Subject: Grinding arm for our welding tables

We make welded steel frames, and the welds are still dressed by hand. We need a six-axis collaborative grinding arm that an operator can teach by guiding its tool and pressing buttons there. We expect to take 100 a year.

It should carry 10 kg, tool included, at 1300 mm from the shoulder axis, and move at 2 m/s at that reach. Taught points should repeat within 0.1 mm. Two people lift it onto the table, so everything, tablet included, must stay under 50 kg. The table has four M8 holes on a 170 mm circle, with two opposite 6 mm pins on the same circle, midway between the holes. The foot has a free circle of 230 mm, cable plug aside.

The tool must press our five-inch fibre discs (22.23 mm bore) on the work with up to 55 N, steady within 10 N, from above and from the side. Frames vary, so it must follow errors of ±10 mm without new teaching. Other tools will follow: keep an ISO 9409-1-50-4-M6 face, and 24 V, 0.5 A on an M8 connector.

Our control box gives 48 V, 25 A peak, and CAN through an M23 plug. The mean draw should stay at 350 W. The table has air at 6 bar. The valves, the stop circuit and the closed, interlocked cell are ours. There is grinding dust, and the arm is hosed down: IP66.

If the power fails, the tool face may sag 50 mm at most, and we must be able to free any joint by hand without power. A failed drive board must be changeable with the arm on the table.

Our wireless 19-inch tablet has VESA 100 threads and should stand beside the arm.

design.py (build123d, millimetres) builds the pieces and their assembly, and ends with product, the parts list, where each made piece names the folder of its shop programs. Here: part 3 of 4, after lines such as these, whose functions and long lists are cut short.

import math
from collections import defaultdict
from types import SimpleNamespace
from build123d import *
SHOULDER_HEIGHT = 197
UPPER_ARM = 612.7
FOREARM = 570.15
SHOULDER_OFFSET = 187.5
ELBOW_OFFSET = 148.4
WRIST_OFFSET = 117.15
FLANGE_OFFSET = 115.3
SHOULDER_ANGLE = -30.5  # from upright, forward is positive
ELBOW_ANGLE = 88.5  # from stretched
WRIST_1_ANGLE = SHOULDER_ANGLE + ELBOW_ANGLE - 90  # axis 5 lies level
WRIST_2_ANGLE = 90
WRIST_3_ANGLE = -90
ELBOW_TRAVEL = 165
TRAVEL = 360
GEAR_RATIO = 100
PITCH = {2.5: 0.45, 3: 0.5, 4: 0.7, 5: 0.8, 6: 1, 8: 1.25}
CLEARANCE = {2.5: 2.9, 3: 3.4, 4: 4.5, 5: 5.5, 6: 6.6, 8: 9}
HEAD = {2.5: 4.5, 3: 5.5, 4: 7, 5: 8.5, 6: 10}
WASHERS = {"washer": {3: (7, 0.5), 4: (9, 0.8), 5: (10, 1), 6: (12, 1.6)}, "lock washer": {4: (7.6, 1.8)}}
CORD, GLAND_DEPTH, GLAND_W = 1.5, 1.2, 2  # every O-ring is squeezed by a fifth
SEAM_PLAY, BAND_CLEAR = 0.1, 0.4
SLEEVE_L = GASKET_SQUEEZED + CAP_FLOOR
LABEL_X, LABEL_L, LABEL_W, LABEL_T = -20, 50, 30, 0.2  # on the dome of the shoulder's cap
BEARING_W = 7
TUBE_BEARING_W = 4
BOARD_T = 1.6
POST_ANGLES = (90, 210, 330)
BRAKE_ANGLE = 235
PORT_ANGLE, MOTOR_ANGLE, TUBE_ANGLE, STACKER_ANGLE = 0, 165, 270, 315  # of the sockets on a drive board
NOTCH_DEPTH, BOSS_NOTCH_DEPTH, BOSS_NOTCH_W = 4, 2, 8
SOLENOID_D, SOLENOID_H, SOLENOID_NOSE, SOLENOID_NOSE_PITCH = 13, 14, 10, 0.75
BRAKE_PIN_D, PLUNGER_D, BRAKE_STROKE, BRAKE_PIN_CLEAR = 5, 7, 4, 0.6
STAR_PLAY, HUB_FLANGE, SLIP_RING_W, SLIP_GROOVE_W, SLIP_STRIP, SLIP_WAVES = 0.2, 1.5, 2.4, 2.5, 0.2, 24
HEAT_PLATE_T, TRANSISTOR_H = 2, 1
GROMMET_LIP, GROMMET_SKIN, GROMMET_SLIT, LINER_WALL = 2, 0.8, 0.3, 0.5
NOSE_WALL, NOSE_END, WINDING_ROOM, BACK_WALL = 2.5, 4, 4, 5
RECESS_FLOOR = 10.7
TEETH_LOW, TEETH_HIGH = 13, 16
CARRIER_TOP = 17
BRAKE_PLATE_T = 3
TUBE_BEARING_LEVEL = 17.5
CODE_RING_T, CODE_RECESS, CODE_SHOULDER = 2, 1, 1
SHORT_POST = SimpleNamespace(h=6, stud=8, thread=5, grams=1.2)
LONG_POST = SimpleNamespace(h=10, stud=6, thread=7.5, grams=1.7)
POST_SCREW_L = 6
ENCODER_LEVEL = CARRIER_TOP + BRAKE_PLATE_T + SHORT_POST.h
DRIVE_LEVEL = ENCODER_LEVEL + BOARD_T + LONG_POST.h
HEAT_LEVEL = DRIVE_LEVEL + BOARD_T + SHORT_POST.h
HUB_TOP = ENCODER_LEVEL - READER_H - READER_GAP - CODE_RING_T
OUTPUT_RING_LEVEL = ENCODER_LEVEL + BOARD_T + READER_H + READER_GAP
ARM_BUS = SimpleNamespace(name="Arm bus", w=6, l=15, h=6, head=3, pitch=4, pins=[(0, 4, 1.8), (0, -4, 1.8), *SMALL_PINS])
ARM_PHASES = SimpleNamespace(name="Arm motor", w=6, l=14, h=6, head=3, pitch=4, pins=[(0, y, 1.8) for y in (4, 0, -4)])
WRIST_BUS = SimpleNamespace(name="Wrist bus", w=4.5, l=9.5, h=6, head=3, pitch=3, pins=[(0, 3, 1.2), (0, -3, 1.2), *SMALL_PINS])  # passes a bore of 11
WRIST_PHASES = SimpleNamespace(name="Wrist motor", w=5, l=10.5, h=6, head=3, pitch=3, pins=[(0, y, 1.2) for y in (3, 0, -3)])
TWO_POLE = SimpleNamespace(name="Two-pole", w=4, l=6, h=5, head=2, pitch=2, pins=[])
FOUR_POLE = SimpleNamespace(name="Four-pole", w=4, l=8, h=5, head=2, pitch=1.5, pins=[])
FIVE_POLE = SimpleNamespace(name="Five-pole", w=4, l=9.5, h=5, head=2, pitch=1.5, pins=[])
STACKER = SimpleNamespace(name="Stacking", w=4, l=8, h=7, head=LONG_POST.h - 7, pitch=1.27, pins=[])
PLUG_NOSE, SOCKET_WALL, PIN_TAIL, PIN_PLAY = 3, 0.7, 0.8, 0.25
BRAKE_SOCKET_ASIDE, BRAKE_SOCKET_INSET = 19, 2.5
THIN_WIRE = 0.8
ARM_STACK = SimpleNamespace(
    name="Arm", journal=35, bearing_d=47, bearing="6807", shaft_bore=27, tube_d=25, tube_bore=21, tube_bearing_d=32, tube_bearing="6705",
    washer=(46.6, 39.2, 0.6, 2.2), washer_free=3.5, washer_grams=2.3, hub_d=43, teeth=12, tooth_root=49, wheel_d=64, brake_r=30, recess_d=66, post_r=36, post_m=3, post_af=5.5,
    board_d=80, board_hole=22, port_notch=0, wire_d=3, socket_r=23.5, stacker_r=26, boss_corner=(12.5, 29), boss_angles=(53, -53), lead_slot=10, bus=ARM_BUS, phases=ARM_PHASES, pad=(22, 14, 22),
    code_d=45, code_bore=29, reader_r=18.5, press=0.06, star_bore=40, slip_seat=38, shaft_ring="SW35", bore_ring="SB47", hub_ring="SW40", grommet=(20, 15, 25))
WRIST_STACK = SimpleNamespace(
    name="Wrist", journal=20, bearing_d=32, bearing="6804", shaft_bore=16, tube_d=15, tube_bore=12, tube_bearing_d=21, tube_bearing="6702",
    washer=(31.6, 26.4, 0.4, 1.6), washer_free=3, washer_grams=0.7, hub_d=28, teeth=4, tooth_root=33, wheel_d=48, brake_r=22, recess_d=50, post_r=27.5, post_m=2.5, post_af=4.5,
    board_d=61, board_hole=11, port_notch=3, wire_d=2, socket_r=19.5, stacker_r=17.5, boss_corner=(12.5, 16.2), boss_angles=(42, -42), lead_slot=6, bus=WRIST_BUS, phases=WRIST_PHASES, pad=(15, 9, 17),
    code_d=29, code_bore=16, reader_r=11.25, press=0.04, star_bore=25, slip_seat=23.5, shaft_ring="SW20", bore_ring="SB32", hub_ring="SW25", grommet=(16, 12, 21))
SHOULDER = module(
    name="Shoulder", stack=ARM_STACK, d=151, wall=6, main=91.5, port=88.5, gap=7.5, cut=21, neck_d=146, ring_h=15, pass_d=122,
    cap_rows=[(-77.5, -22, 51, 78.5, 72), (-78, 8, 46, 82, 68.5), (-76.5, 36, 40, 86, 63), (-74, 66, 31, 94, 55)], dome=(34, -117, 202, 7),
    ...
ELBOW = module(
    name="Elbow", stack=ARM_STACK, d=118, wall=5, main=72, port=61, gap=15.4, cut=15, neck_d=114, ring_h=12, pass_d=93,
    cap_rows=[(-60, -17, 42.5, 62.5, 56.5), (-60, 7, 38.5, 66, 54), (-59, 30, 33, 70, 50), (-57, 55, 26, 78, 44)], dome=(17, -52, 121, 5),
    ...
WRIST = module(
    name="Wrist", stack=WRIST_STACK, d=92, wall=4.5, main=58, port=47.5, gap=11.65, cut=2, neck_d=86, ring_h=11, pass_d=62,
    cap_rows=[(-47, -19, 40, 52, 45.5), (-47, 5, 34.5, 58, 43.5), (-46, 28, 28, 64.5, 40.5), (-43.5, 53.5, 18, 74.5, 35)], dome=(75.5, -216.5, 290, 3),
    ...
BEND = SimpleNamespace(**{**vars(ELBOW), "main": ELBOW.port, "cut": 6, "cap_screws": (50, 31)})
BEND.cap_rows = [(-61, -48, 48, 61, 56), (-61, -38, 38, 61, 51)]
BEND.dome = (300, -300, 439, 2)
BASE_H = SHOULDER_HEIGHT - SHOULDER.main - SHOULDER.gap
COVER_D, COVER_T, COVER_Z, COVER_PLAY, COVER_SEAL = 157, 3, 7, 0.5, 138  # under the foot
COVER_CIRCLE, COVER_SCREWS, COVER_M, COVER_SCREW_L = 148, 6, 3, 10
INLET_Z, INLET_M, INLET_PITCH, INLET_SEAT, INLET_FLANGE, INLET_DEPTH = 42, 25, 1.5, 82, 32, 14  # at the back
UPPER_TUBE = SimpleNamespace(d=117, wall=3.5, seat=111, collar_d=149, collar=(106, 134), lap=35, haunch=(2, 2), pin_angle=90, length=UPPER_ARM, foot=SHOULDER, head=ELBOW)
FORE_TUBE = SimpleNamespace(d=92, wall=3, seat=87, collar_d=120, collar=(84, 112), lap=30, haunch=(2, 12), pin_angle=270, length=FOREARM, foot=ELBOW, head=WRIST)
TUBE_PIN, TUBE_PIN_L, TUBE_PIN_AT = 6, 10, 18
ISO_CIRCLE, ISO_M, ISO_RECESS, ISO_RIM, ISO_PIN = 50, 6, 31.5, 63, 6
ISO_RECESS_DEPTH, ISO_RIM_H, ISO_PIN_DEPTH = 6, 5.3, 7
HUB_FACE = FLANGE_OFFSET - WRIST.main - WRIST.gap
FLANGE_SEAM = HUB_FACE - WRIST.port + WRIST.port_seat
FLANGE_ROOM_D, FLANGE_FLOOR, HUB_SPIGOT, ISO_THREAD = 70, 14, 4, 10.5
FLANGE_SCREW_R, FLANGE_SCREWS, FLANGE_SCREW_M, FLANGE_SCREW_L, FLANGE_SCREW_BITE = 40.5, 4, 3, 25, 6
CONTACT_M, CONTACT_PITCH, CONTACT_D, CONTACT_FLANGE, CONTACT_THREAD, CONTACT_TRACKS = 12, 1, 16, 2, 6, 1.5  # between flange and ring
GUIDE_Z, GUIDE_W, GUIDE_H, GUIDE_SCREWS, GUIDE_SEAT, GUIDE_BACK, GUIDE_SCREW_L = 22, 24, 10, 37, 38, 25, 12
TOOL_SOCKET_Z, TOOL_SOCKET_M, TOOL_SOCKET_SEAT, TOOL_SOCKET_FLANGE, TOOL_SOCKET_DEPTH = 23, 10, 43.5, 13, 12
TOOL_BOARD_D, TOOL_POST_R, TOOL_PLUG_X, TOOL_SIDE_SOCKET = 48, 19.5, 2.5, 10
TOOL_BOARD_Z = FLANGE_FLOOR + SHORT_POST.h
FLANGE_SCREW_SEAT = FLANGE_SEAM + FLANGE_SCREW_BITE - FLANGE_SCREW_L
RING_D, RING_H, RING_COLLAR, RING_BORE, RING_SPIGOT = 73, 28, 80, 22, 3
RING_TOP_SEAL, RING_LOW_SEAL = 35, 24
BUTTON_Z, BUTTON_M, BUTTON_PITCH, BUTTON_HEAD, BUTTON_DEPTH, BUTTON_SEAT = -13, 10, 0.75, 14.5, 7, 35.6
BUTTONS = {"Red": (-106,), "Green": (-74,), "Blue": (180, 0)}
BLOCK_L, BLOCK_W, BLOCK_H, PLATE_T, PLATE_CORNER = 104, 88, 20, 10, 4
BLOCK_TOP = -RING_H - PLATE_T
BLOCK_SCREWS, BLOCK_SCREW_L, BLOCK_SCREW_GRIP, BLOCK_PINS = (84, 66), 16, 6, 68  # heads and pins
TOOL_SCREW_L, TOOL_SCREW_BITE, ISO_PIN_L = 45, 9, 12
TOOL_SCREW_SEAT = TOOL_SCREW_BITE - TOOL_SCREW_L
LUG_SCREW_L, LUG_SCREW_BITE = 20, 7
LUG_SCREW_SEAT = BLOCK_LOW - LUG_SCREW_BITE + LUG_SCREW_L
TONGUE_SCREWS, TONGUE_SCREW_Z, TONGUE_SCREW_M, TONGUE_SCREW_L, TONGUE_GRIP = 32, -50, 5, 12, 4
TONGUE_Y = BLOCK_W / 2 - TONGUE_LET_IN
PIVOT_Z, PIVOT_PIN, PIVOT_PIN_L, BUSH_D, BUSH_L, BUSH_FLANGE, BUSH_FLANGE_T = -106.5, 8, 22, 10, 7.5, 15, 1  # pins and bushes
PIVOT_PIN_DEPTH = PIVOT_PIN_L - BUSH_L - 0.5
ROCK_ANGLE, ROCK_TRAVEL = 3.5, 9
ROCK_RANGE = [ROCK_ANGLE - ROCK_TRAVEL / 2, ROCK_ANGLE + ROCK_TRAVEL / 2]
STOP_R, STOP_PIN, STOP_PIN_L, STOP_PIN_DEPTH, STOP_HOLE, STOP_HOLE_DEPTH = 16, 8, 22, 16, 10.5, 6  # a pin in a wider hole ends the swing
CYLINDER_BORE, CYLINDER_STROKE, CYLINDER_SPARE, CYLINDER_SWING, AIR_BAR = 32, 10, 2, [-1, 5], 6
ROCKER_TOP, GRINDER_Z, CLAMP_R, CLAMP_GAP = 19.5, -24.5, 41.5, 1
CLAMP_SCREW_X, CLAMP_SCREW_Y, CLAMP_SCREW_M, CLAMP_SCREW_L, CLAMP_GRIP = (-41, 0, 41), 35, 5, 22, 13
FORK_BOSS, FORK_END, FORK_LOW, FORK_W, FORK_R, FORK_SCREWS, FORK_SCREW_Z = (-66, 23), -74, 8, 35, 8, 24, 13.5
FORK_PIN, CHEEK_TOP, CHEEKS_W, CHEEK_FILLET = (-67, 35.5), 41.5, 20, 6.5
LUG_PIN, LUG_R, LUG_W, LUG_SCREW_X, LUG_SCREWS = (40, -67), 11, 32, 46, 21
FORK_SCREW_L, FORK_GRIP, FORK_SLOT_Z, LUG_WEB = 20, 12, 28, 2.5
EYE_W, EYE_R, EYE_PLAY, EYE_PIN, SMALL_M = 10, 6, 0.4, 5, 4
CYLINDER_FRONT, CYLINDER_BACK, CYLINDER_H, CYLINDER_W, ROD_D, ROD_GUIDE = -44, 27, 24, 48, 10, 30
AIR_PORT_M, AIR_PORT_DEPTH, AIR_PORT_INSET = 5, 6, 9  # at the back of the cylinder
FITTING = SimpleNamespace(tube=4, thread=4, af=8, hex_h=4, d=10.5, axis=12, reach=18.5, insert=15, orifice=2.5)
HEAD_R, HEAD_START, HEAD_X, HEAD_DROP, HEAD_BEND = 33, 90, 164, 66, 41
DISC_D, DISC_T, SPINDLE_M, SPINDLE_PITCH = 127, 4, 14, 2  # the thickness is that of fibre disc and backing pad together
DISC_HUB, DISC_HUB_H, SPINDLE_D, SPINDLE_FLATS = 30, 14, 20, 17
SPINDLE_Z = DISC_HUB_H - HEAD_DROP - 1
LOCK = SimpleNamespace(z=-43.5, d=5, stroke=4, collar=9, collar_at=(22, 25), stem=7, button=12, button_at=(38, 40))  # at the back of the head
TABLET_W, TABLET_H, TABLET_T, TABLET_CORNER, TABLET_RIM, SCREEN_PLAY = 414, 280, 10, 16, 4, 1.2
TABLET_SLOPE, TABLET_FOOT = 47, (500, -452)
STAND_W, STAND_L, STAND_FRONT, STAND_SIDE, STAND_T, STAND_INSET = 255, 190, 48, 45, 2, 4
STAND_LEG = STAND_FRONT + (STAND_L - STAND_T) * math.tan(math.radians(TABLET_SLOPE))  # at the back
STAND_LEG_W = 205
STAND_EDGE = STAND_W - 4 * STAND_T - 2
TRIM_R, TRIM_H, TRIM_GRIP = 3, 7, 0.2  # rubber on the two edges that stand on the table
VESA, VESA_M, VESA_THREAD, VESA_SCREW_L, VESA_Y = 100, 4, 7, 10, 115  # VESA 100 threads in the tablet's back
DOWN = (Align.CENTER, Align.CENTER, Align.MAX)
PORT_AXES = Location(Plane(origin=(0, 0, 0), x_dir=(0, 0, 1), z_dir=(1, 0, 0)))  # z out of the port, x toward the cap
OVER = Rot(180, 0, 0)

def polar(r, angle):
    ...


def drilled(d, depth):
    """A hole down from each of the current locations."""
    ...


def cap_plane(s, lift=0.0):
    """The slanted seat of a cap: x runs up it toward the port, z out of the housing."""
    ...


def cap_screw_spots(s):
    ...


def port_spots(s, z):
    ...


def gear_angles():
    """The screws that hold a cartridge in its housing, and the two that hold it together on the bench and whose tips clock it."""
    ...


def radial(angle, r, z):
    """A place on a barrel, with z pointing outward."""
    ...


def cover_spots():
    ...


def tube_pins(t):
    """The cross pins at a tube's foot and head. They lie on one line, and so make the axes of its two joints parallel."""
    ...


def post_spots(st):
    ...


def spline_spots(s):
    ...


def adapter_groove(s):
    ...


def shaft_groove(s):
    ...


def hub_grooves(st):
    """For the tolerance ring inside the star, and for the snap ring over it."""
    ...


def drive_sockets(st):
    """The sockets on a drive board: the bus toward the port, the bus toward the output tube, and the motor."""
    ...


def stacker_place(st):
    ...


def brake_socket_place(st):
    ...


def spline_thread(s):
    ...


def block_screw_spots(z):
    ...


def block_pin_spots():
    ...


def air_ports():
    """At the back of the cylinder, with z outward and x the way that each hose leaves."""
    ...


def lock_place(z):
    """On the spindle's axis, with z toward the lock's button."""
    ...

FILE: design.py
# ================================================================ tablet and stand: z = 0 between the two, y up the slope
def vesa_spots():
    return [(x, VESA_Y + y) for x in (-VESA / 2, VESA / 2) for y in (-VESA / 2, VESA / 2)]


def tablet_face(inset):
    return Pos(0, TABLET_H / 2 - STAND_INSET) * RectangleRounded(TABLET_W - 2 * inset, TABLET_H - 2 * inset, TABLET_CORNER - inset, mode=Mode.PRIVATE)


def make_tablet():
    outside, screen = tablet_face(0), tablet_face(TABLET_RIM)
    with BuildPart() as part:
        extrude(outside, amount=TABLET_T)
        fillet(part.edges().filter_by(Plane.XY), TABLET_T / 3)
        extrude(Pos(0, 0, TABLET_T) * screen, amount=-1, mode=Mode.SUBTRACT)
        with Locations(*[Pos(x, y, 0) * OVER for x, y in vesa_spots()]):
            drilled(VESA_M, VESA_THREAD)
    return part.part


def make_tablet_screen():
    screen = tablet_face(TABLET_RIM + SCREEN_PLAY)
    with BuildPart() as part:
        extrude(Pos(0, 0, TABLET_T) * screen, amount=-1)
    return part.part

def stand_flanges():
    """Front, leg and the two sides: the middle of each one's edge on the plate, the way that it faces, its length and its depth."""
    side = STAND_L - 4 * STAND_T - 2
    return [((0, 0), -90, STAND_EDGE, STAND_FRONT), ((0, STAND_L), 90, STAND_LEG_W, STAND_LEG),
            ((STAND_W / 2, STAND_L / 2), 0, side, STAND_SIDE), ((-STAND_W / 2, STAND_L / 2), 180, side, STAND_SIDE)]


def make_tablet_stand():
    t = STAND_T
    with BuildPart() as part:
        with Locations((0, STAND_L / 2, 0)):
            Box(STAND_W - 4 * t, STAND_L - 4 * t, t, align=DOWN)
        for middle, angle, length, depth in stand_flanges():
            with BuildSketch(Plane(Pos(middle) * Rot(0, 0, angle) * Pos(-2 * t, 0, -2 * t) * Rot(90, 0, 0))):
                Circle(2 * t)  # a bend, of one thickness inside
                Circle(t, mode=Mode.SUBTRACT)
                Rectangle(2 * t, 2 * t, align=(Align.MIN, Align.MIN), mode=Mode.INTERSECT)
                with Locations((t, 0)):
                    Rectangle(t, depth - 2 * t, align=(Align.MIN, Align.MAX))
            extrude(amount=length / 2, both=True)
        with Locations(*vesa_spots()):
            drilled(CLEARANCE[VESA_M], t)
    return part.part


def edge_trim(length):
    # Its origin lies in the middle of the sheet's edge
    with BuildPart() as part:
        with BuildSketch(Plane.YZ):
            Circle(TRIM_R)
            Rectangle(2 * TRIM_R, TRIM_H, align=(Align.CENTER, Align.MIN))
            Rectangle(STAND_T - TRIM_GRIP, TRIM_H, align=(Align.CENTER, Align.MIN), mode=Mode.SUBTRACT)
        extrude(amount=length / 2, both=True)
    return part.part


# ================================================================ the arm as it stands
JOINT_1 = OUTPUT_1 = Pos(0, 0, SHOULDER_HEIGHT)
OUTPUT_2 = JOINT_1 * PORT_AXES * Pos(0, 0, SHOULDER_OFFSET)
JOINT_2 = OUTPUT_2 * Rot(0, 0, SHOULDER_ANGLE)
JOINT_3 = JOINT_2 * Pos(UPPER_ARM, 0, 0) * Rot(0, 0, 180)
OUTPUT_3 = JOINT_3 * Rot(0, 0, 180 + ELBOW_ANGLE)
AT_BEND = OUTPUT_3 * Pos(0, 0, -ELBOW_OFFSET) * OVER
JOINT_4 = AT_BEND * Pos(FOREARM, 0, 0) * Rot(0, 0, 180)
OUTPUT_4 = JOINT_4 * Rot(0, 0, WRIST_1_ANGLE)
JOINT_5 = OUTPUT_4 * Pos(0, 0, -WRIST_OFFSET) * PORT_AXES.inverse()
OUTPUT_5 = JOINT_5 * Rot(0, 0, WRIST_2_ANGLE)
JOINT_6 = OUTPUT_5 * Pos(0, 0, -WRIST_OFFSET) * PORT_AXES.inverse()
OUTPUT_6 = JOINT_6 * Rot(0, 0, WRIST_3_ANGLE)
AT_TOOL = OUTPUT_6 * Pos(0, 0, -FLANGE_OFFSET)
AT_ROCKER = AT_TOOL * Pos(0, 0, PIVOT_Z) * Rot(0, ROCK_ANGLE, 0)
AT_GRINDER = AT_ROCKER * Pos(0, 0, GRINDER_Z)
AT_SPINDLE = AT_GRINDER * Pos(HEAD_X, 0, SPINDLE_Z)
AT_LOCK = AT_SPINDLE * lock_place(LOCK.z - SPINDLE_Z)
AT_TABLET = Pos(*TABLET_FOOT, TRIM_R) * Rot(TABLET_SLOPE, 0, 0) * Pos(0, -STAND_T / 2, STAND_FRONT)


def axis(name, s, at, out, fixed, driven, drawn=0.0, travel=TRAVEL, **more):
    """A joint: its module, the frames and links of its housing and its output, and its angle as drawn."""
    return SimpleNamespace(name=name, s=s, at=at, out=out, fixed=fixed, driven=driven, drawn=drawn, travel=travel, more=more, rotor=f"{name} rotor", brake=f"{name} brake")


# With the wrist straight the grinder clears the arm through the whole range of elbow and wrist 1; elsewhere the controller keeps it off
TOOL_ASIDE = {"wrist 2": -WRIST_2_ANGLE}
WRIST_STRAIGHT = {"wrist 1": -WRIST_1_ANGLE, **TOOL_ASIDE}
# The first two modules ride in the link that they move, with their output on the link before
AXIS_1 = axis("base", SHOULDER, JOINT_1, OUTPUT_1, "turret", "foot")
AXIS_2 = axis("shoulder", SHOULDER, JOINT_2, OUTPUT_2, "upper arm", "turret", SHOULDER_ANGLE)
AXIS_3 = axis("elbow", ELBOW, JOINT_3, OUTPUT_3, "upper arm", "forearm", ELBOW_ANGLE, ELBOW_TRAVEL, after=WRIST_STRAIGHT)
AXIS_4 = axis("wrist 1", WRIST, JOINT_4, OUTPUT_4, "forearm", "first wrist link", WRIST_1_ANGLE, after=TOOL_ASIDE)
AXIS_5 = axis("wrist 2", WRIST, JOINT_5, OUTPUT_5, "first wrist link", "second wrist link", WRIST_2_ANGLE)
AXIS_6 = axis("wrist 3", WRIST, JOINT_6, OUTPUT_6, "second wrist link", "tool", WRIST_3_ANGLE)
AXES = [AXIS_1, AXIS_2, AXIS_3, AXIS_4, AXIS_5, AXIS_6]

# ================================================================ where each copy goes, and in which order
PLACES, BODIES, JOINS, STOPS, SCREWS, DOWELS, O_RINGS = defaultdict(list), defaultdict(list, foot=[]), [], [], {}, {}, {}


def spot(frame, x=0, y=0, z=0):
    return [round(v, 4) for v in (frame * Pos(x, y, z)).position]


def way(frame, x=0, y=0, z=0):
    return [round(v, 6) for v in ((frame * Pos(x, y, z)).position - frame.position).normalized()]


def fit(name, body, *places):
    """Enters copies of a piece on a body, and gives their names."""
    first = len(PLACES[name]) + 1
    PLACES[name] += places
    names = [f"{name}-{first + k}" for k in range(len(places))]
    BODIES[body] += names
    return names


def join(these, that, how):
    JOINS.extend([one, that[0], how] for one in these)
    return these


def put(names, frame, travel):
    """A step along a frame's z: from above, or with a negative travel from below."""
    return {"put": names, "from": way(frame, z=travel), "travel": abs(travel)}


def group(name, steps, frame, travel):
    return [{"group": name, "steps": steps}, put(["@" + name], frame, travel)]


def screw_in(m, length, body, places, travel, extra=None):
    # Screws go in with a thread locker, which also seals the threads that run through a wall; those of the plastic caps go in dry
    name = f"Screw M{m}x{length}" + f" with {extra}" * bool(extra)
    SCREWS[name] = (m, length, extra)
    return put(fit(name, body, *places), places[0], travel)


def pin_in(d, length, body, place, seat, travel):
    DOWELS[f"Dowel {d}x{length}"] = (d, length)
    return put(join(fit(f"Dowel {d}x{length}", body, place), seat, "press"), place, travel)


def seal_in(bore, body, floor, travel):
    """An O-ring in a gland that rises from a frame."""
    O_RINGS[f"O-ring {bore}"] = bore
    return put(fit(f"O-ring {bore}", body, floor * Pos(0, 0, GLAND_DEPTH / 2)), floor, travel)


def snap_in(size, body, frame, groove, travel):
    return put(fit(f"Snap ring {size}", body, frame * Pos(0, 0, groove[2])), frame, travel)


def port_dowel(s, port, body, seat):
    return pin_in(*s.dowel, body, port * Pos(s.dowel_r, 0, s.port - s.recess - s.dowel[1] / 2), seat, -2 * s.dowel[1])


def port_screws(s, port, body):
    # Class 10.9, they hold about 800 N m at base and shoulder, 420 at the elbow and 110 in the wrists by friction
    places = [port * Pos(spot) * OVER for spot in port_spots(s, s.port_seat)]
    return screw_in(s.port_m, s.port_screw_l, body, places, s.port_seat + s.r + 2 * s.port_screw_l, "washer" if s.port_washers else None)


def connector(c, body, place, board):
    """A socket soldered to a board, and its plug: their two steps."""
    fixed = join(fit(f"{c.name} socket", body, place), board, "solder")
    return put(fixed, place, 10), put(join(fit(f"{c.name} plug", body, place), fixed, "press"), place, 20)


def side_connector(c, body, place, board):
    """The same, lying on the board with its mouth toward x."""
    lying = place * Pos(0, 0, c.w / 2) * Rot(0, 90, 0)
    soldered, plugged = connector(c, body, lying, board)
    return put(soldered["put"], place, 10), {"put": plugged["put"], "path": [[(PLUG_NOSE + 0.5) * v for v in way(place, x=1)], [30 * v for v in way(place, z=1)]]}


def bearing(size, inner_body, inner_place, outer_body, outer_place):
    return fit(f"Bearing {size} inner ring", inner_body, inner_place), fit(f"Bearing {size} outer ring", outer_body, outer_place)


def motor(a):
    """Stator, rotor and bearings in their carrier, with the slip coupling behind it, closed by the gear's adapter."""
    s, st, at = a.s, a.s.stack, a.at
    a.carrier, a.shaft = fit(f"{s.name} motor carrier", a.fixed, at), fit(f"{s.name} rotor shaft", a.rotor, at)
    a.stator = join(fit(f"{s.name} stator", a.fixed, at * Pos(0, 0, s.stack_z)), a.carrier, "glue")
    a.magnets = join(fit(f"{s.name} magnet rotor", a.rotor, at * Pos(0, 0, s.stack_z)), a.shaft, "glue")
    front, rear = (bearing(st.bearing, a.rotor, at * Pos(0, 0, z), a.fixed, at * Pos(0, 0, z)) for z in (s.front_bearing_z, s.back_z))
    join(front[0] + rear[0], a.shaft, "press")
    rotor = [{"put": a.shaft}, put(a.magnets, at, 70), put(rear[0] + rear[1], at, 30)]
    return [{"put": a.carrier},
            put(fit(f"{st.name} wave washer", a.fixed, at * Pos(0, 0, s.back_z + BEARING_W)), at, -70),
            put(a.stator + fit(f"{s.name} windings", a.fixed, at * Pos(0, 0, s.stack_z)), at, -60),
            *group(a.rotor, rotor, at, -80),
            *slip_coupling(a),
            put(fit(f"{s.name} adapter", a.fixed, at), at, -60),
            put(front[0] + front[1], at, -50),
            snap_in(st.bore_ring, a.fixed, at, adapter_groove(s), -50),
            snap_in(st.shaft_ring, a.rotor, at, shaft_groove(s), -50)]


def gear(a):
    """The strain wave unit, packed with grease and with sealant on its faces, and the output flange with its tube."""
    # An anvil under the brake hub backs the shaft while the wave generator is pressed on
    s, at, out = a.s, a.at, a.out
    a.cam = join(fit(f"{s.name} wave generator", a.rotor, at), a.shaft, "press")
    a.flexspline, a.spline = fit(f"{s.name} flexspline", a.fixed, at), fit(f"{s.name} circular spline", a.driven, out)
    rings = fit(f"{s.name} output bearing outer ring", a.fixed, at) + fit(f"{s.name} output bearing inner ring", a.driven, out)
    a.flange = fit(f"{s.name} output flange", a.driven, out)
    a.tube = join(fit(f"{s.name} output tube", a.driven, out), a.flange, "press")
    port = out * Pos(0, 0, s.output_z + s.recess - s.port)
    output = [{"put": a.flange}, put(a.tube, out, 30), put(fit(f"{s.name} cable liner", a.driven, out), out, -150), port_dowel(s, port, a.driven, a.flange)]
    return [put(a.cam + a.flexspline + a.spline + rings, at, -60),
            screw_in(s.gear_m, s.holding_screw_l, a.fixed, [at * Pos(*polar(s.gear_circle / 2, k), s.gear_z) * OVER for k in gear_angles()[1]], 60),
            *group(f"{a.name} output", output, at, -150),
            screw_in(s.gear_m, s.spline_screw_l, a.driven, [out * Pos(x, y, s.spline_seat) * OVER for x, y in spline_spots(s)], 30)]


def slip_coupling(a):
    """It is pressed on while the carrier's mouth is still open, and an anvil reaches the shaft's shoulder."""
    st, back = a.s.stack, Pos(0, 0, a.s.back_z)
    a.hub, teeth = join(fit(f"{st.name} brake hub", a.rotor, a.at * back), a.shaft, "press"), a.at * back * Pos(0, 0, TEETH_LOW)
    waves = join(fit(f"{a.s.name} tolerance ring", a.rotor, teeth), a.hub, "press")
    star = join(fit(f"{st.name} brake star", a.rotor, teeth * Rot(0, 0, BRAKE_ANGLE + 180 / st.teeth)), waves, "press")  # with a gap under the pin
    seat = back * Pos(0, 0, TUBE_BEARING_LEVEL)
    inner, outer = bearing(st.tube_bearing, a.driven, a.out * seat, a.rotor, a.at * seat)
    steps = [{"put": a.hub}, put(waves, a.at, 20), put(star, a.at, 20), snap_in(st.hub_ring, a.rotor, a.at * back, hub_grooves(st)[1], 20),
             put(inner + join(outer, a.hub, "press"), a.at, 20)]
    return group(f"{a.name} slip coupling", steps, a.at, 30)


def brake(a):
    st, plate = a.s.stack, a.at * Pos(0, 0, a.s.back_z + CARRIER_TOP)
    coil = plate * Pos(*polar(st.brake_r, BRAKE_ANGLE), BRAKE_PLATE_T)
    a.solenoid, a.pin = fit("Brake solenoid", a.fixed, coil), fit("Brake pin", a.brake, coil)
    STOPS.extend({"joint": a.brake, "at": end, "between": a.pin + a.solenoid} for end in (0, BRAKE_STROKE))
    return [put(fit(f"{st.name} brake plate", a.fixed, plate), a.at, 30), put(a.solenoid + a.pin, a.at, 20)]


def electronics(a):
    """Encoder board between its two code rings, drive board and heat plate, on three columns of standoffs."""
    st, body, at = a.s.stack, a.fixed, a.at

    def level(z):
        return at * Pos(0, 0, a.s.back_z + z)

    def posts(kind, z):
        return put(fit(f"{st.name} {kind} standoff", body, *[level(z) * Pos(x, y, 0) for x, y in post_spots(st)]), at, 30)

    encoder, drive = fit(f"{st.name} encoder board", body, level(ENCODER_LEVEL)), fit(f"{st.name} drive board", body, level(DRIVE_LEVEL))
    plate = fit(f"{st.name} heat plate", body, level(HEAT_LEVEL))
    pad = join(fit(f"{st.name} gap pad", body, level(HEAT_LEVEL) * Pos(0, st.pad[2], 0)), plate, "glue")
    stacker = level(ENCODER_LEVEL + BOARD_T) * stacker_place(st)
    lower = join(fit("Stacking socket", body, stacker), encoder, "solder")
    upper = join(fit("Stacking plug", body, stacker), drive, "solder")
    brake_socket, brake_plug = side_connector(TWO_POLE, body, level(ENCODER_LEVEL + BOARD_T) * brake_socket_place(st), encoder)
    sockets, plugs = zip(*[connector(c, body, level(DRIVE_LEVEL + BOARD_T) * place, drive) for c, place in drive_sockets(st)])
    a.harness = [put(fit(f"{st.name} grommet", body, level(HEAT_LEVEL) * Rot(0, 0, TUBE_ANGLE)), at, 10), *plugs]
    return [put(join(fit(f"{st.name} rotor code ring", a.rotor, level(HUB_TOP)), a.hub, "glue"), at, 20),
            posts("short", CARRIER_TOP + BRAKE_PLATE_T),
            *group(f"{a.name} encoder", [{"put": encoder}, put(lower, at, 10), brake_socket], at, 40), brake_plug,
            put(join(fit(f"{st.name} output code ring", a.driven, a.out * Pos(0, 0, a.s.back_z + OUTPUT_RING_LEVEL)), a.tube, "glue"), at, 30),
            posts("long", ENCODER_LEVEL + BOARD_T),
            *group(f"{a.name} drive", [{"put": drive}, *sockets, put(upper, at, -10)], at, 30),
            posts("short", DRIVE_LEVEL + BOARD_T),
            *group(f"{a.name} heat plate", [{"put": plate}, put(pad, at, -10)], at, 30),
            screw_in(st.post_m, POST_SCREW_L, body, [level(HEAT_LEVEL + HEAT_PLATE_T) * Pos(x, y, 0) for x, y in post_spots(st)], 20)]


def joint(a):
    """An empty housing is screwed on by its port from inside; then its cartridge slides in from the output side."""
    # Harness, drive board and solenoid are changed under the cap; the cartridge comes out once the link on its output and the seal seat are off
    s, at = a.s, a.at
    shell = fit(f"{s.name} housing", a.fixed, at)
    band = join(fit(f"{s.name} band", a.fixed, at), shell, "press")  # stretched over the neck, and over the slide ring's rim
    seat = join(fit(f"{s.name} seal seat", a.fixed, at), shell, "press")
    foam = join(fit(f"{s.name} seam foam", a.fixed, at * Pos(0, 0, s.foam_z)), seat, "glue")
    cartridge = [*motor(a), *gear(a), *brake(a), *electronics(a)]
    return [put(shell, at * PORT_AXES, -40), port_screws(s, at * PORT_AXES, a.fixed),
            *group(f"{a.name} cartridge", cartridge, at, -1.8 * (s.main + s.gap)),
            screw_in(s.gear_m, s.gear_screw_l, a.fixed, [at * Pos(*polar(s.gear_circle / 2, k), s.gear_z) * OVER for k in gear_angles()[0]], 70),
            *group(f"{a.name} seal", [{"put": seat}, put(foam, at, -10)], at, -30),
            put(band, at, -40),
            put(join(fit(f"{s.name} slide ring", a.fixed, at * Pos(0, 0, -s.main - s.gap)), band, "press"), at, -30)]


def closed(name, s, at, body):
    seat = at * Location(cap_plane(s))
    places, lid = [seat * Pos(u, v, 0) for u, v in cap_screw_spots(s)], fit(f"{name} cap", body, seat)
    sleeves = join(fit(f"Cap sleeve M{s.cap_m}", body, *places), lid, "press")
    return [put(fit(f"{name} gasket", body, seat), seat, 90), *group(lid[0].lower(), [{"put": lid}, put(sleeves, seat, -20)], seat, 100),
            screw_in(s.cap_m, s.cap_screw_l, body, [place * Pos(0, 0, SLEEVE_L) for place in places], 60, "washer")]


def release_label():
    """It tells those who open the shoulder's cap to carry the link before the knob is pulled."""
    seat = AXIS_2.at * Location(cap_plane(SHOULDER))
    return put(join(fit("Release label", AXIS_2.fixed, seat), ["Shoulder cap-2"], "glue"), seat, 20)


def tube(name, t, body, foot, head):
    """A tube between two ports. Its ends are pinned while the glue is wet."""
    pipe = fit(f"{name} tube", body, foot)
    collar, end = join(fit(f"{name} collar", body, foot), pipe, "glue"), join(fit(f"{name} end", body, head), pipe, "glue")
    seals = [seal_in(s.port_seal, body, port * Pos(0, 0, s.port), -30) for s, port in ((t.foot, foot), (t.head, head))]
    pins = [pin_in(TUBE_PIN, TUBE_PIN_L, body, foot * place * Pos(0, 0, -TUBE_PIN_L), seat, 20) for place, seat in zip(tube_pins(t), (collar, end))]
    return [{"put": pipe}, put(collar, foot, -60), put(end, head, -60), *pins, port_dowel(t.foot, foot, body, collar), port_dowel(t.head, head, body, end), *seals]


def base():
    seat = Pos(0, 0, COVER_Z - COVER_T)
    return [*group("base", [{"put": fit("Base", "foot", Pos())}, put(fit("Inlet", "foot", AT_INLET), AT_INLET, 40)], Pos(), -30),
            port_screws(SHOULDER, Pos(0, 0, BASE_H - SHOULDER.port), "foot"), seal_in(COVER_SEAL, "foot", Pos(0, 0, COVER_Z), -20), put(fit("Base cover", "foot", seat), seat, -20),
            screw_in(COVER_M, COVER_SCREW_L, "foot", [seat * Pos(x, y, 0) * OVER for x, y in cover_spots()], 30)]


def tool_flange():
    at, s, st = AT_TOOL, WRIST, WRIST_STACK
    flange, top = fit("Tool flange", "tool", at), at * Pos(0, 0, TOOL_BOARD_Z + BOARD_T)
    board = fit("Tool board", "tool", at * Pos(0, 0, TOOL_BOARD_Z))
    spots = [polar(TOOL_POST_R, k) for k in POST_ANGLES]
    bus_socket, bus_plug = connector(WRIST_BUS, "tool", top * Pos(TOOL_PLUG_X, 0, 0), board)
    sockets, plugs = zip(*[side_connector(c, "tool", top * Rot(0, 0, angle) * Pos(TOOL_SIDE_SOCKET, 0, 0), board) for c, angle in ((FIVE_POLE, 0), (FOUR_POLE, 180), (TWO_POLE, 270))])
    outlet = at * radial(180, TOOL_SOCKET_SEAT, TOOL_SOCKET_Z)
    guide = [copy for name in ("Guide button", "Guide button key", "Guide button gasket") for copy in fit(name, "tool", at)]
    steps = [{"put": flange}, {"put": guide, "path": [[16 * v for v in way(at, y=1)], [40 * v for v in way(at, z=1)]]},
             screw_in(2.5, GUIDE_SCREW_L, "tool", [at * Pos(x, -GUIDE_SEAT, GUIDE_Z) * Rot(90, 0, 0) for x in (-GUIDE_SCREWS / 2, GUIDE_SCREWS / 2)], 30),
             put(fit("Tool socket", "tool", outlet), outlet, 30), put(fit("Contact socket", "tool", at), at, -30),
             put(fit("Wrist short standoff", "tool", *[at * Pos(x, y, FLANGE_FLOOR) for x, y in spots]), at, 40),
             *group("tool board", [{"put": board}, bus_socket, *sockets], at, 40),
             screw_in(st.post_m, POST_SCREW_L, "tool", [top * Pos(x, y, 0) for x, y in spots], 30), *plugs, bus_plug]
    hub = fit("Flange hub", "tool", at)
    return [*group("flange hub", [{"put": hub}, pin_in(*s.dowel, "tool", at * Pos(FLANGE_SCREW_R, 0, FLANGE_SEAM - s.dowel[1] / 2), hub, -20)], at, -30),
            port_screws(s, at * Pos(0, 0, HUB_FACE - s.port), "tool"), seal_in(FLANGE_ROOM_D, "tool", at * Pos(0, 0, FLANGE_SEAM - GLAND_DEPTH), -20), *group("tool flange", steps, at, -30),
            screw_in(FLANGE_SCREW_M, FLANGE_SCREW_L, "tool", [at * Pos(*polar(FLANGE_SCREW_R, 45 + 90 * k), FLANGE_SCREW_SEAT) * OVER for k in range(FLANGE_SCREWS)], 50)]


def teaching_ring():
    body = fit("Teaching ring", "tool", AT_TOOL)
    pin = join(fit("Diamond pin", "tool", AT_TOOL * Pos(ISO_CIRCLE / 2, 0, -ISO_PIN_DEPTH)), body, "press")
    steps = [{"put": body}, put(fit("Contact plug", "tool", AT_TOOL), AT_TOOL, 20), put(pin, AT_TOOL, 20),
             seal_in(RING_TOP_SEAL, "tool", AT_TOOL * Pos(0, 0, -GLAND_DEPTH), 20), seal_in(RING_LOW_SEAL, "tool", AT_TOOL * Pos(0, 0, -RING_H - RING_SPIGOT - SEAM_PLAY), -20)]
    for colour, angles in BUTTONS.items():
        for place in [AT_TOOL * radial(k, BUTTON_SEAT, BUTTON_Z) for k in angles]:
            steps.append(put(fit(f"{colour} button", "tool", place) + fit(f"{colour} button key", "tool", place), place, 20))
    return group("teaching ring", steps, AT_TOOL, -30)


def mount_plate():
    at, plate = AT_TOOL, fit("Mount plate", "tool", AT_TOOL)
    return [*group("mount plate", [{"put": plate}, pin_in(ISO_PIN, ISO_PIN_L, "tool", at * Pos(ISO_CIRCLE / 2, 0, -RING_H - ISO_PIN_DEPTH), plate, 20)], at, -30),
            screw_in(ISO_M, TOOL_SCREW_L, "tool", [at * Pos(*polar(ISO_CIRCLE / 2, 45 + 90 * k), TOOL_SCREW_SEAT) * OVER for k in range(4)], 60)]


def grinder_mount():
    """Mount and grinder are built on the bench, and go on and off as one."""
    at = AT_TOOL
    block, lug = fit("Upper block", "tool", at), fit("Cylinder lug", "tool", at)
    rocker, fork = fit("Rocker", "rocker", AT_ROCKER), fit("Rocker fork", "rocker", AT_ROCKER)
    sides = [Location(Plane.XZ), Location(Plane.XZ.rotated((0, 0, 180)))]
    stop_pins = [pin_in(STOP_PIN, STOP_PIN_L, "rocker", AT_ROCKER * side * Pos(STOP_R, 0, CLAMP_R - STOP_PIN_DEPTH), rocker, 30) for side in sides]
    lower = [{"put": rocker}, *[pin_in(PIVOT_PIN, PIVOT_PIN_L, "rocker", AT_ROCKER * side * Pos(0, 0, CLAMP_R - PIVOT_PIN_DEPTH), rocker, 30) for side in sides], *stop_pins,
             {"put": fork, "from": way(AT_ROCKER, x=-1), "travel": 20},
             screw_in(SMALL_M, FORK_SCREW_L, "rocker", [AT_ROCKER * Pos(-BLOCK_L / 2 - FORK_GRIP, y, FORK_SCREW_Z) * Rot(0, -90, 0) for y in (-FORK_SCREWS / 2, FORK_SCREWS / 2)], 40)]
    cylinder = [{"put": fit("Air cylinder", "cylinder", at) + fit("Piston rod", "piston", at)}, put(fit("Air fitting", "cylinder", *[at * port for port in air_ports()]), at * air_ports()[0], 20)]
    steps = [{"put": block}, *[pin_in(ISO_PIN, ISO_PIN_L, "tool", at * Pos(spot) * Pos(0, 0, -ISO_PIN_L / 2), block, 20) for spot in block_pin_spots()], put(lug, at, -30),
             screw_in(SMALL_M, LUG_SCREW_L, "tool", [at * Pos(LUG_SCREW_X, y, LUG_SCREW_SEAT) for y in (-LUG_SCREWS / 2, LUG_SCREWS / 2)], 50),
             *group("air cylinder", cylinder, at, -40),
             pin_in(EYE_PIN, LUG_W, "tool", at * sides[0] * Pos(*LUG_PIN, -LUG_W / 2), lug, 70),
             *group("rocker", lower, at, -40),
             pin_in(EYE_PIN, CHEEKS_W, "rocker", AT_ROCKER * sides[0] * Pos(*FORK_PIN, -CHEEKS_W / 2), fork, 70)]
    for k, side in enumerate(sides):
        place = at * side * Pos(0, PIVOT_Z, TONGUE_Y)
        tongue = fit("Tongue", "tool", place)
        STOPS.append({"joint": "rocker", "at": ROCK_RANGE[k], "between": stop_pins[k]["put"] + tongue})
        steps += [*group(f"tongue {k + 1}", [{"put": tongue}, put(join(fit("Pivot bush", "tool", place * OVER), tongue, "press"), place, -20)], place, 20),
                  screw_in(TONGUE_SCREW_M, TONGUE_SCREW_L, "tool", [place * Pos(x, TONGUE_SCREW_Z - PIVOT_Z, TONGUE_GRIP) for x in (-TONGUE_SCREWS / 2, TONGUE_SCREWS / 2)], 30)]
    grinder, lock = join(fit("Grinder", "rocker", AT_GRINDER), rocker, "clamp"), fit("Spindle lock", "spindle lock", AT_LOCK)
    STOPS.extend({"joint": "spindle lock", "at": end, "between": lock + grinder} for end in (0, LOCK.stroke))
    steps += [put(grinder + fit("Grinder spindle", "spindle", AT_SPINDLE) + lock, AT_ROCKER, -60), put(join(fit("Clamp cap", "rocker", AT_GRINDER), grinder, "clamp"), AT_ROCKER, -50),
              screw_in(CLAMP_SCREW_M, CLAMP_SCREW_L, "rocker", [AT_GRINDER * Pos(x, y, -CLAMP_GRIP) * OVER for x in CLAMP_SCREW_X for y in (-CLAMP_SCREW_Y, CLAMP_SCREW_Y)], 50)]
    held = []  # wrist 3 is turned to bring each pair of screws out from under the arm
    for side in (-1, 1):
        step = screw_in(ISO_M, BLOCK_SCREW_L, "tool", [at * Pos(x, y, z) for x, y, z in block_screw_spots(BLOCK_TOP + BLOCK_SCREW_GRIP) if y * side > 0], 25, "button head")
        held.append({"put": step["put"], "path": [[step["travel"] * v for v in step["from"]], [WRIST.d * v for v in way(at, y=side)]]})
    # The grinder has no wheel guard, so it takes only fibre discs on their pad, never a bonded wheel; it grinds in a closed cell
    disc = [put(fit(name, "spindle", AT_SPINDLE), AT_SPINDLE, -30) for name in ("Backing pad", "Grinding disc", "Disc nut")]
    return [*group("grinder mount", steps, at, -30), *held, *disc]


def tablet():
    stand = fit("Tablet stand", "foot", AT_TABLET)
    trims = fit("Front trim", "foot", AT_TABLET * Pos(0, STAND_T / 2, -STAND_FRONT)) + fit("Leg trim", "foot", AT_TABLET * Pos(0, STAND_L - STAND_T / 2, -STAND_LEG))
    steps = [{"put": stand}, put(join(trims, stand, "clamp"), AT_TABLET, -20), put(fit("Tablet", "foot", AT_TABLET) + fit("Tablet screen", "foot", AT_TABLET), AT_TABLET, 20),
             screw_in(VESA_M, VESA_SCREW_L, "foot", [AT_TABLET * Pos(x, y, -STAND_T) * OVER for x, y in vesa_spots()], 30, "lock washer")]
    return group("tablet", steps, Pos(), 20)


AT_INLET = radial(90, INLET_SEAT, INLET_Z)
ORDER = [*tube("Upper", UPPER_TUBE, "upper arm", JOINT_2 * PORT_AXES, JOINT_3 * PORT_AXES), *joint(AXIS_2), *joint(AXIS_1), *base(),
         *joint(AXIS_3), put(fit("Elbow bend", "forearm", AT_BEND), AT_BEND, 30), port_screws(BEND, AT_BEND * OVER, "forearm"),
         *group("forearm", tube("Forearm", FORE_TUBE, "forearm", AT_BEND * PORT_AXES, JOINT_4 * PORT_AXES), AT_BEND * PORT_AXES, 30),
         port_screws(BEND, AT_BEND * PORT_AXES, "forearm"), *joint(AXIS_4), *joint(AXIS_5), *joint(AXIS_6), *tool_flange(),
         *[step for a in AXES for step in (*a.harness, *closed(a.s.name, a.s, a.at, a.fixed))], *closed("Bend", BEND, AT_BEND, "forearm"), release_label(),
         *teaching_ring(), *mount_plate(), *grinder_mount(), *tablet()]


# ================================================================ wiring
def station(body, frame, point, heading, pitch):
    """A place on the way of wires that lie side by side along the frame's y."""
    return SimpleNamespace(body=body, at=Vector(spot(frame, *point)), heading=Vector(way(frame, *heading)), side=Vector(way(frame, y=1)) * pitch)


def backward(stations):
    return [SimpleNamespace(body=p.body, at=p.at, heading=-p.heading, side=p.side) for p in reversed(stations)]


def wires(stations, lanes):
    return [{"d": d, "finish": finish, "through": [[p.body, [round(v, 3) for v in p.at + p.side * lane], list(p.heading)] for p in stations]} for lane, d, finish in lanes]


def plug_top(a):
    return a.s.back_z + DRIVE_LEVEL + BOARD_T + a.s.stack.bus.h + a.s.stack.bus.head


def looped(a, frame, to, pitch):
    """From a plug on the drive board up, over, and down again at another radius."""
    start, top = a.s.stack.socket_r, plug_top(a)
    return [station(a.fixed, frame, (start, 0, top), (0, 0, 1), pitch), station(a.fixed, frame, ((start + to) / 2, 0, top + abs(to - start) / 2), (to - start, 0, 0), pitch),
            station(a.fixed, frame, (to, 0, top), (0, 0, -1), pitch)]


def to_port(a):
    st, face = a.s.stack, a.s.port - a.s.recess
    riser = (st.board_d + st.wire_d) / 2 + 0.75
    return [*looped(a, a.at, riser, st.bus.pitch), station(a.fixed, a.at, (riser, 0, face - riser), (0, 0, -1), st.bus.pitch), station(a.fixed, a.at, (face, 0, 0), (1, 0, 0), st.bus.pitch)]


def to_tube(a):
    return looped(a, a.at * Rot(0, 0, TUBE_ANGLE), 0, a.s.stack.bus.pitch)


def bus(first, second, d):
    """One section of the harness between two plugs: +48 V, the CAN pair and 0 V. It twists in the straight between its halves."""
    near, far = first[-1], second[-1]
    across = near.side + far.side
    across = across if across.length > 0.1 else near.heading.cross(near.side)
    middle = SimpleNamespace(body=near.body, at=near.at + (far.at - near.at) * 0.25, heading=near.heading, side=across.normalized() * near.side.length)
    return wires([*first, middle, *backward(second)], [(1, d, "red silicone"), (0, d, "violet silicone"), (-1, d, "black silicone")])

def through_bend():
    face, radius, pitch = BEND.port - BEND.recess, 40, WRIST_BUS.pitch
    frame = AT_BEND * Rot(0, 0, 180)
    return [station("forearm", frame, (-radius, 0, 0), (1, 0, 0), pitch), station("forearm", frame, (0, 0, -radius), (0, 0, -1), pitch), station("forearm", frame, (0, 0, -face), (0, 0, -1), pitch)]


def from_inlet():
    frame, radius = Rot(0, 0, 90), 30
    points = [((INLET_SEAT - INLET_DEPTH, 0, INLET_Z), (-1, 0, 0)), ((radius, 0, INLET_Z), (-1, 0, 0)), ((0, 0, INLET_Z + radius), (0, 0, 1)), ((0, 0, BASE_H - SHOULDER.recess), (0, 0, 1))]
    return [station("foot", frame, *p, ARM_BUS.pitch) for p in points]


def from_tool_board():
    points = [(TOOL_PLUG_X, 0, TOOL_BOARD_Z + BOARD_T + WRIST_BUS.h + WRIST_BUS.head), (0, 0, HUB_FACE - WRIST.recess)]
    return [station("tool", AT_TOOL, p, (0, 0, 1), WRIST_BUS.pitch) for p in points]


def motor_leads(a):
    s, st, frame = a.s, a.s.stack, a.at * Rot(0, 0, MOTOR_ANGLE)
    riser, pitch = max(s.lead_r, st.board_d / 2 - NOTCH_DEPTH / 2), s.lead_d + 0.3
    loop = looped(a, frame, riser, st.phases.pitch)
    loop[-1].side = loop[-1].side.normalized() * pitch
    down = [station(a.fixed, frame, (r, 0, s.back_z + z), (0, 0, -1), pitch) for r, z in ((riser, RECESS_FLOOR), (s.lead_r, -WINDING_ROOM))]
    return wires(loop + down, [(k - 1, s.lead_d, f"{colour} PTFE") for k, colour in enumerate(("yellow", "green", "blue"))])


def ribbon(stations, poles):
    return wires(stations, [(k - (poles - 1) / 2, THIN_WIRE, f"{colour} PVC") for k, colour in enumerate(("red", "black", "white", "grey", "blue")[:poles])])


def straight(c, body, frame, start, end, poles):
    """Thin wires along a frame's x, from a lying plug to a part. Start and end are (x, z)."""
    stations = [station(body, frame, (x, 0, z), (1, 0, 0), c.pitch) for x, z in (start, end)]
    return ribbon(stations, poles)


def brake_leads(a):
    st, z = a.s.stack, TWO_POLE.w / 2
    frame = a.at * Pos(0, 0, a.s.back_z + ENCODER_LEVEL + BOARD_T) * brake_socket_place(st)
    coil = BRAKE_SOCKET_ASIDE - math.sqrt(SOLENOID_D ** 2 / 4 - BRAKE_SOCKET_INSET ** 2)
    return straight(TWO_POLE, a.fixed, frame, (TWO_POLE.h + TWO_POLE.head, z), (coil, z), 2)


def tool_leads():
    start = (TOOL_SIDE_SOCKET + TWO_POLE.h + TWO_POLE.head, TOOL_BOARD_Z + BOARD_T + TWO_POLE.w / 2)
    leads = [*straight(TWO_POLE, "tool", AT_TOOL * Rot(0, 0, 270), start, (GUIDE_BACK, GUIDE_Z), 2),
             *straight(FOUR_POLE, "tool", AT_TOOL * Rot(0, 0, 180), start, (TOOL_SOCKET_SEAT - TOOL_SOCKET_DEPTH, TOOL_SOCKET_Z), 4)]
    (plug, high), low, rim = start, (FLANGE_FLOOR + TOOL_BOARD_Z) / 2, TOOL_BOARD_D / 2 + 2
    round_board = [((0, 0, FLANGE_FLOOR), (0, 0, 1)), ((low - FLANGE_FLOOR, 0, low), (1, 0, 0)), ((rim, 0, low), (1, 0, 0)),
                   ((rim + (high - low) / 2, 0, (low + high) / 2), (0, 0, 1)), ((rim, 0, high), (-1, 0, 0)), ((plug, 0, high), (-1, 0, 0))]
    leads += ribbon([station("tool", AT_TOOL, *p, FIVE_POLE.pitch) for p in round_board], 5)
    to_plug = [((CONTACT_M / 2 - 1.5, 0, -GLAND_DEPTH - CONTACT_THREAD), (0, 0, -1)), *[((r, 0, BUTTON_Z), (1, 0, 0)) for r in (RING_BORE / 2, BUTTON_SEAT - BUTTON_DEPTH)]]
    for angle in (angle for angles in BUTTONS.values() for angle in angles):
        leads += ribbon([station("tool", AT_TOOL * Rot(0, 0, angle), *p, 1.2) for p in to_plug], 2)
    return leads


CABLES = [*bus(to_tube(AXIS_1), from_inlet(), ARM_STACK.wire_d), *bus(to_tube(AXIS_2), to_port(AXIS_1), ARM_STACK.wire_d), *bus(to_port(AXIS_2), to_port(AXIS_3), ARM_STACK.wire_d),
          *bus(to_tube(AXIS_3), to_port(AXIS_4) + through_bend(), WRIST_STACK.wire_d), *bus(to_tube(AXIS_4), to_port(AXIS_5), WRIST_STACK.wire_d),
          *bus(to_tube(AXIS_5), to_port(AXIS_6), WRIST_STACK.wire_d), *bus(to_tube(AXIS_6), from_tool_board(), WRIST_STACK.wire_d),
          *[lead for a in AXES for lead in motor_leads(a) + brake_leads(a)], *tool_leads()]


# ================================================================ parts list
def made(names, material, finish):
    return {name: {"folder": name.lower().replace(" ", "_"), "material": material, "finish": finish} for name in names}


def each(kinds, *names):
    return [f"{kind.name} {name}" for name in names for kind in kinds]


def bought(name, material, finish, grams, **more):
    return {"bought": name, "material": material, "finish": finish, "grams": grams, **more}


def thread(male, d, pitch, start, end):
    return {"male": male, "d": d, "pitch": pitch, "from": list(start), "to": list(end)}


def module_parts(s):
    gear_unit = f"strain wave reducer, hollow hat type with sealed crossed roller bearing, size {s.frame}, {GEAR_RATIO} to 1, {s.peak} N m peak"
    torque_motor = f"frameless torque motor {s.motor_d} x {s.stack_h}, bore {s.rotor_bore}, {s.motor_nm} N m, 48 V, {s.motor_rpm} rpm, {s.amps} A peak"
    gear_pieces = ("output bearing outer ring", "output bearing inner ring", "circular spline", "flexspline", "wave generator")
    motor_pieces = (("stator", "laminated silicon steel", "steel"), ("windings", "copper, potted", "copper"), ("magnet rotor", "steel ring with neodymium magnets", "nickel"))
    parts = {f"{s.name} {name}": bought(gear_unit, "bearing steel, hardened and ground", "bright steel", grams) for name, grams in zip(gear_pieces, s.gear_grams)}
    parts |= {f"{s.name} {name}": bought(torque_motor, material, finish, grams) for (name, material, finish), grams in zip(motor_pieces, s.motor_grams)}
    parts[f"{s.name} output bearing inner ring"]["threads"] = [thread(False, s.gear_m, PITCH[s.gear_m], (x, y, s.gear_z), (x, y, s.gear_z + spline_thread(s))) for x, y in spline_spots(s)]
    st = s.stack
    parts[f"{s.name} tolerance ring"] = bought(f"tolerance ring {st.slip_seat} x {st.star_bore} x {SLIP_RING_W}, as a torque limiter, slips at {s.slip_nm} N m", "stainless spring steel 301", "bright steel", round(st.star_bore / 75, 2), flexible=True)
    parts[f"{s.name} cable liner"] = bought(f"PTFE liner tube {st.tube_bore} x {LINER_WALL}, cut to length, flared and slit", "PTFE", "white plastic", st.tube_bore / 3, flexible=True)
    return parts


def stack_parts(st):
    (outside, bore, t, _), tracks = st.washer, "axial, master and nonius track of 32 and 31 pole pairs, absolute 18 bit"
    parts = {f"{st.name} wave washer": bought(f"wave spring washer {outside} x {bore} x {t}, free height {st.washer_free}, for a bearing of {st.bearing_d}", "spring steel", "bright steel", st.washer_grams, flexible=True),
             f"{st.name} rotor code ring": bought(f"magnetic encoder ring {st.code_d} x {st.code_bore}, {tracks}", "steel with bonded ferrite", "dark grey plastic", round(st.code_d ** 2 / 140)),
             f"{st.name} output code ring": bought(f"magnetic encoder ring {st.code_d} x {st.tube_d - CODE_SHOULDER}, {tracks}", "steel with bonded ferrite", "dark grey plastic", round(st.code_d ** 2 / 140)),
             f"{st.name} grommet": bought(f"slit rubber grommet {st.grommet[0]} x {st.grommet[1]}, {HEAT_PLATE_T} mm panel", "rubber NBR", "black rubber", st.grommet[0] / 10),
             f"{st.name} gap pad": bought(f"thermal gap pad {st.pad[0]} x {st.pad[1]} x 6, squeezed to 5, self-adhesive, 6 W/mK", "silicone", "#7fa8c9 plastic", st.pad[0] / 5)}
    for kind, post in (("short", SHORT_POST), ("long", LONG_POST)):
        m = st.post_m
        threads = [thread(True, m, PITCH[m], (0, 0, 0), (0, 0, -post.stud)), thread(False, m, PITCH[m], (0, 0, post.h), (0, 0, post.h - post.thread))]
        parts[f"{st.name} {kind} standoff"] = bought(f"male-female hexagon standoff M{m} x {post.h} + {post.stud}, brass", "brass", "brass", post.grams, threads=threads)
    for size, d, outside, width in ((st.bearing, st.journal, st.bearing_d, BEARING_W), (st.tube_bearing, st.tube_d, st.tube_bearing_d, TUBE_BEARING_W)):
        grams = round((outside ** 2 - d ** 2) * width / 500, 1)
        parts |= {f"Bearing {size} {name} ring": bought(f"ball bearing {size}-2RS, {d} x {outside} x {width}", "bearing steel", "bright steel", grams) for name in ("inner", "outer")}
    return parts


def connector_parts(c, rating, finish, grams):
    return {f"{c.name} socket": bought(f"board socket, keyed, {rating}", "PA6-GF30", finish, grams), f"{c.name} plug": bought(f"plug, keyed, {rating}", "PA6-GF30", finish, grams)}


def screw_part(m, length, extra):
    if extra not in WASHERS:
        return {"bought": f"{'ISO7380' if extra == 'button head' else 'ISO4762'} M{m}x{length}"}
    outside, t = WASHERS[extra][m]
    grams = round((m ** 2 * length + 0.8 * HEAD[m] ** 2 * m + (outside ** 2 - m ** 2) * t) / 170, 1)
    return bought(f"socket head screw M{m}x{length}, class 10.9, with captive {extra} {outside} x {t}", "steel", "blackened steel", grams, threads=[thread(True, m, PITCH[m], (0, 0, 0), (0, 0, t - length))])


def button_parts(colour, shade):
    name = f"panel push button {BUTTON_M} mm, momentary, sealed, {colour.lower()}, 24 V 0.1 A"
    barrel = thread(True, BUTTON_M, BUTTON_PITCH, (0, 0, 0), (0, 0, -BUTTON_DEPTH))
    return {f"{colour} button": bought(name, "aluminium", f"{shade} paint", 3, threads=[barrel]), f"{colour} button key": bought(name, "PC", f"{shade} plastic", 0.5)}


MODULES, STACKS = (SHOULDER, ELBOW, WRIST), (ARM_STACK, WRIST_STACK)
WHITE, BLACK, GREY = "#e9e7e4 paint", "#1c1c1e paint", "#6e6e70 anodised aluminium"
SOLENOID = f"tubular brake solenoid {SOLENOID_D} x {SOLENOID_H}, 12 V 3 W, pin {BRAKE_PIN_D}, stroke {BRAKE_STROKE}, with return spring and release knob: locked without power"
GUIDE_BUTTON = "oblong push button, momentary, sealed, 24 V 0.1 A"
AIR_CYLINDER = f"flat double-acting air cylinder, bore {CYLINDER_BORE}, rod {ROD_D}, stroke {CYLINDER_STROKE}, with eyes, {AIR_BAR} bar, pulls 435 N"
GRINDER = f"air angle grinder with vane motor, for fibre discs of {DISC_D} on a backing pad, 900 W, 12000 rpm, {AIR_BAR} bar, spindle M14 with a sprung lock"
TABLET = "wireless teaching tablet, 19 inch, with battery and VESA 100 threads"
PIECES = {
    **made([*each(MODULES, "housing"), "Elbow bend"], "aluminium A356", WHITE),  # heat treated to T6 at the foundry
    **made(["Base"], "aluminium 6061-T6", WHITE),
    **made([*each(MODULES, "cap"), "Bend cap"], "PC-ABS V0", "#1c1c1e plastic"),
    **made(each(MODULES, "band"), "rubber NBR", "black rubber"),
    **made([*each(MODULES, "gasket", "seam foam"), "Bend gasket"], "foam", "black rubber"),  # closed-cell EPDM
    **made(each(MODULES, "slide ring"), "PTFE", "white plastic"),
    **made([f"{link} {name}" for link in ("Upper", "Forearm") for name in ("tube", "collar", "end")] + ["Teaching ring"], "aluminium 6061-T6", "#1c1c1e anodised aluminium"),
    **made(each(MODULES, "output flange"), "aluminium 7075-T6", "aluminium"),
    **made(each(MODULES, "output tube", "adapter", "motor carrier", "seal seat"), "aluminium 6061-T6", "aluminium"),
    **made(each(MODULES, "rotor shaft") + each(STACKS, "brake hub", "brake star"), "alloy steel 42CrMo4", "bright steel"),
    **made(each(STACKS, "brake plate"), "stainless steel 304", "stainless steel"),
    **made([*each(STACKS, "heat plate"), "Base cover"], "aluminium 5052-H32", "aluminium"),
    **made([*each(STACKS, "encoder board", "drive board"), "Tool board"], "FR4", "green plastic"),
    **made(["Flange hub", "Tool flange", "Mount plate", "Upper block", "Tongue", "Rocker", "Clamp cap", "Rocker fork", "Cylinder lug"], "aluminium 6061-T6", GREY),
    **made(["Tablet stand"], "aluminium 5052-H32", BLACK),
    **module_parts(SHOULDER), **module_parts(ELBOW), **module_parts(WRIST), **stack_parts(ARM_STACK), **stack_parts(WRIST_STACK),
    **connector_parts(ARM_BUS, "2 power, 2 signal and 2 earth poles, 60 V 35 A", "yellow plastic", 2), **connector_parts(ARM_PHASES, "3 poles, 60 V 35 A", "yellow plastic", 2),
    **connector_parts(WRIST_BUS, "2 power, 2 signal and 2 earth poles, 60 V 20 A", "yellow plastic", 1), **connector_parts(WRIST_PHASES, "3 poles, 60 V 20 A", "yellow plastic", 1),
    **connector_parts(TWO_POLE, "2 poles, 2 mm pitch, 2 A", "white plastic", 0.2), **connector_parts(FOUR_POLE, "4 poles, 1.5 mm pitch, 2 A", "white plastic", 0.2),
    **connector_parts(FIVE_POLE, "5 poles, 1.5 mm pitch, 2 A", "white plastic", 0.2), **connector_parts(STACKER, "board to board, 2 x 5 poles, 1.27 mm pitch, 1 A", "black plastic", 0.3),
    **button_parts("Red", "#9c1512"), **button_parts("Green", "#12962b"), **button_parts("Blue", "#14509c"),
    "Brake solenoid": bought(SOLENOID, "steel", "zinc steel", 11, threads=[thread(True, SOLENOID_NOSE, SOLENOID_NOSE_PITCH, (0, 0, 0), (0, 0, -BRAKE_PLATE_T))]),
    "Brake pin": bought(SOLENOID, "hardened steel", "bright steel", 5),
    "Release label": bought(f"warning label {LABEL_L} x {LABEL_W}, self-adhesive film, printed: two carry the arm before a third pulls the knob", "PVC", "yellow plastic", 0.4),
    "Inlet": bought("circular connector M23, panel, 2 power pins, 2 signal pins and earth, 60 V 35 A, IP67", "brass", "nickel", 70, threads=[thread(True, INLET_M, INLET_PITCH, (0, 0, 0), (0, 0, -INLET_DEPTH))]),
    "Tool socket": bought("circular connector M8, 4 pins, panel, front mount, 30 V 3 A", "brass", "nickel", 8, threads=[thread(True, TOOL_SOCKET_M, 0.75, (0, 0, 0), (0, 0, -TOOL_SOCKET_DEPTH))]),
    "Contact socket": bought(f"flush panel socket M{CONTACT_M}, 5 contact rings, sealed, IP67, with leads, 24 V 1 A", "brass", "nickel", 5,
                             threads=[thread(True, CONTACT_M, CONTACT_PITCH, (0, 0, ISO_RECESS_DEPTH + CONTACT_FLANGE), (0, 0, FLANGE_FLOOR))]),
    "Contact plug": bought(f"panel plug M{CONTACT_M}, 5 sprung pins, push-in terminals, 24 V 1 A", "PBT-GF30", "black plastic", 4,
                           threads=[thread(True, CONTACT_M, CONTACT_PITCH, (0, 0, -GLAND_DEPTH), (0, 0, -GLAND_DEPTH - CONTACT_THREAD))]),
    "Guide button": bought(GUIDE_BUTTON, "aluminium", "aluminium", 9, threads=[thread(False, 2.5, PITCH[2.5], (x, -GUIDE_BACK - 3.5, GUIDE_Z), (x, -GUIDE_BACK, GUIDE_Z)) for x in (-GUIDE_SCREWS / 2, GUIDE_SCREWS / 2)]),
    "Guide button key": bought(GUIDE_BUTTON, "aluminium", "aluminium", 5),
    "Guide button gasket": bought(GUIDE_BUTTON, "rubber NBR", "black rubber", 0.5),
    "Pivot bush": bought(f"flanged composite bush {PIVOT_PIN} x {BUSH_D} x {BUSH_L}, flange {BUSH_FLANGE}", "steel strip with sintered bronze and PTFE lining", "tin-plated steel", 2.3),
    "Diamond pin": bought(f"diamond locating pin {ISO_PIN} x {ISO_PIN_L}, shank m6, head g6", "hardened steel", "bright steel", 2.2),
    "Air cylinder": bought(AIR_CYLINDER, "aluminium", "#3a3a3c anodised aluminium", 210,
                           threads=[thread(False, AIR_PORT_M, PITCH[AIR_PORT_M], spot(port), spot(port, z=-AIR_PORT_DEPTH)) for port in air_ports()]),
    "Air fitting": bought(f"push-in elbow M{AIR_PORT_M}, {FITTING.tube} mm tube, swivelling, 10 bar", "brass", "nickel", 5,
                          threads=[thread(True, AIR_PORT_M, PITCH[AIR_PORT_M], (0, 0, 0), (0, 0, -FITTING.thread))]),
    "Piston rod": bought(AIR_CYLINDER, "stainless steel", "grey steel", 50),
    "Grinder": bought(GRINDER, "aluminium", "#9a9a9c anodised aluminium", 1550),
    "Grinder spindle": bought(GRINDER, "hardened steel", "bright steel", 62, threads=[thread(True, SPINDLE_M, SPINDLE_PITCH, (0, 0, 0), (0, 0, -DISC_HUB_H))]),
    "Spindle lock": bought(GRINDER, "hardened steel", "bright steel", 9),
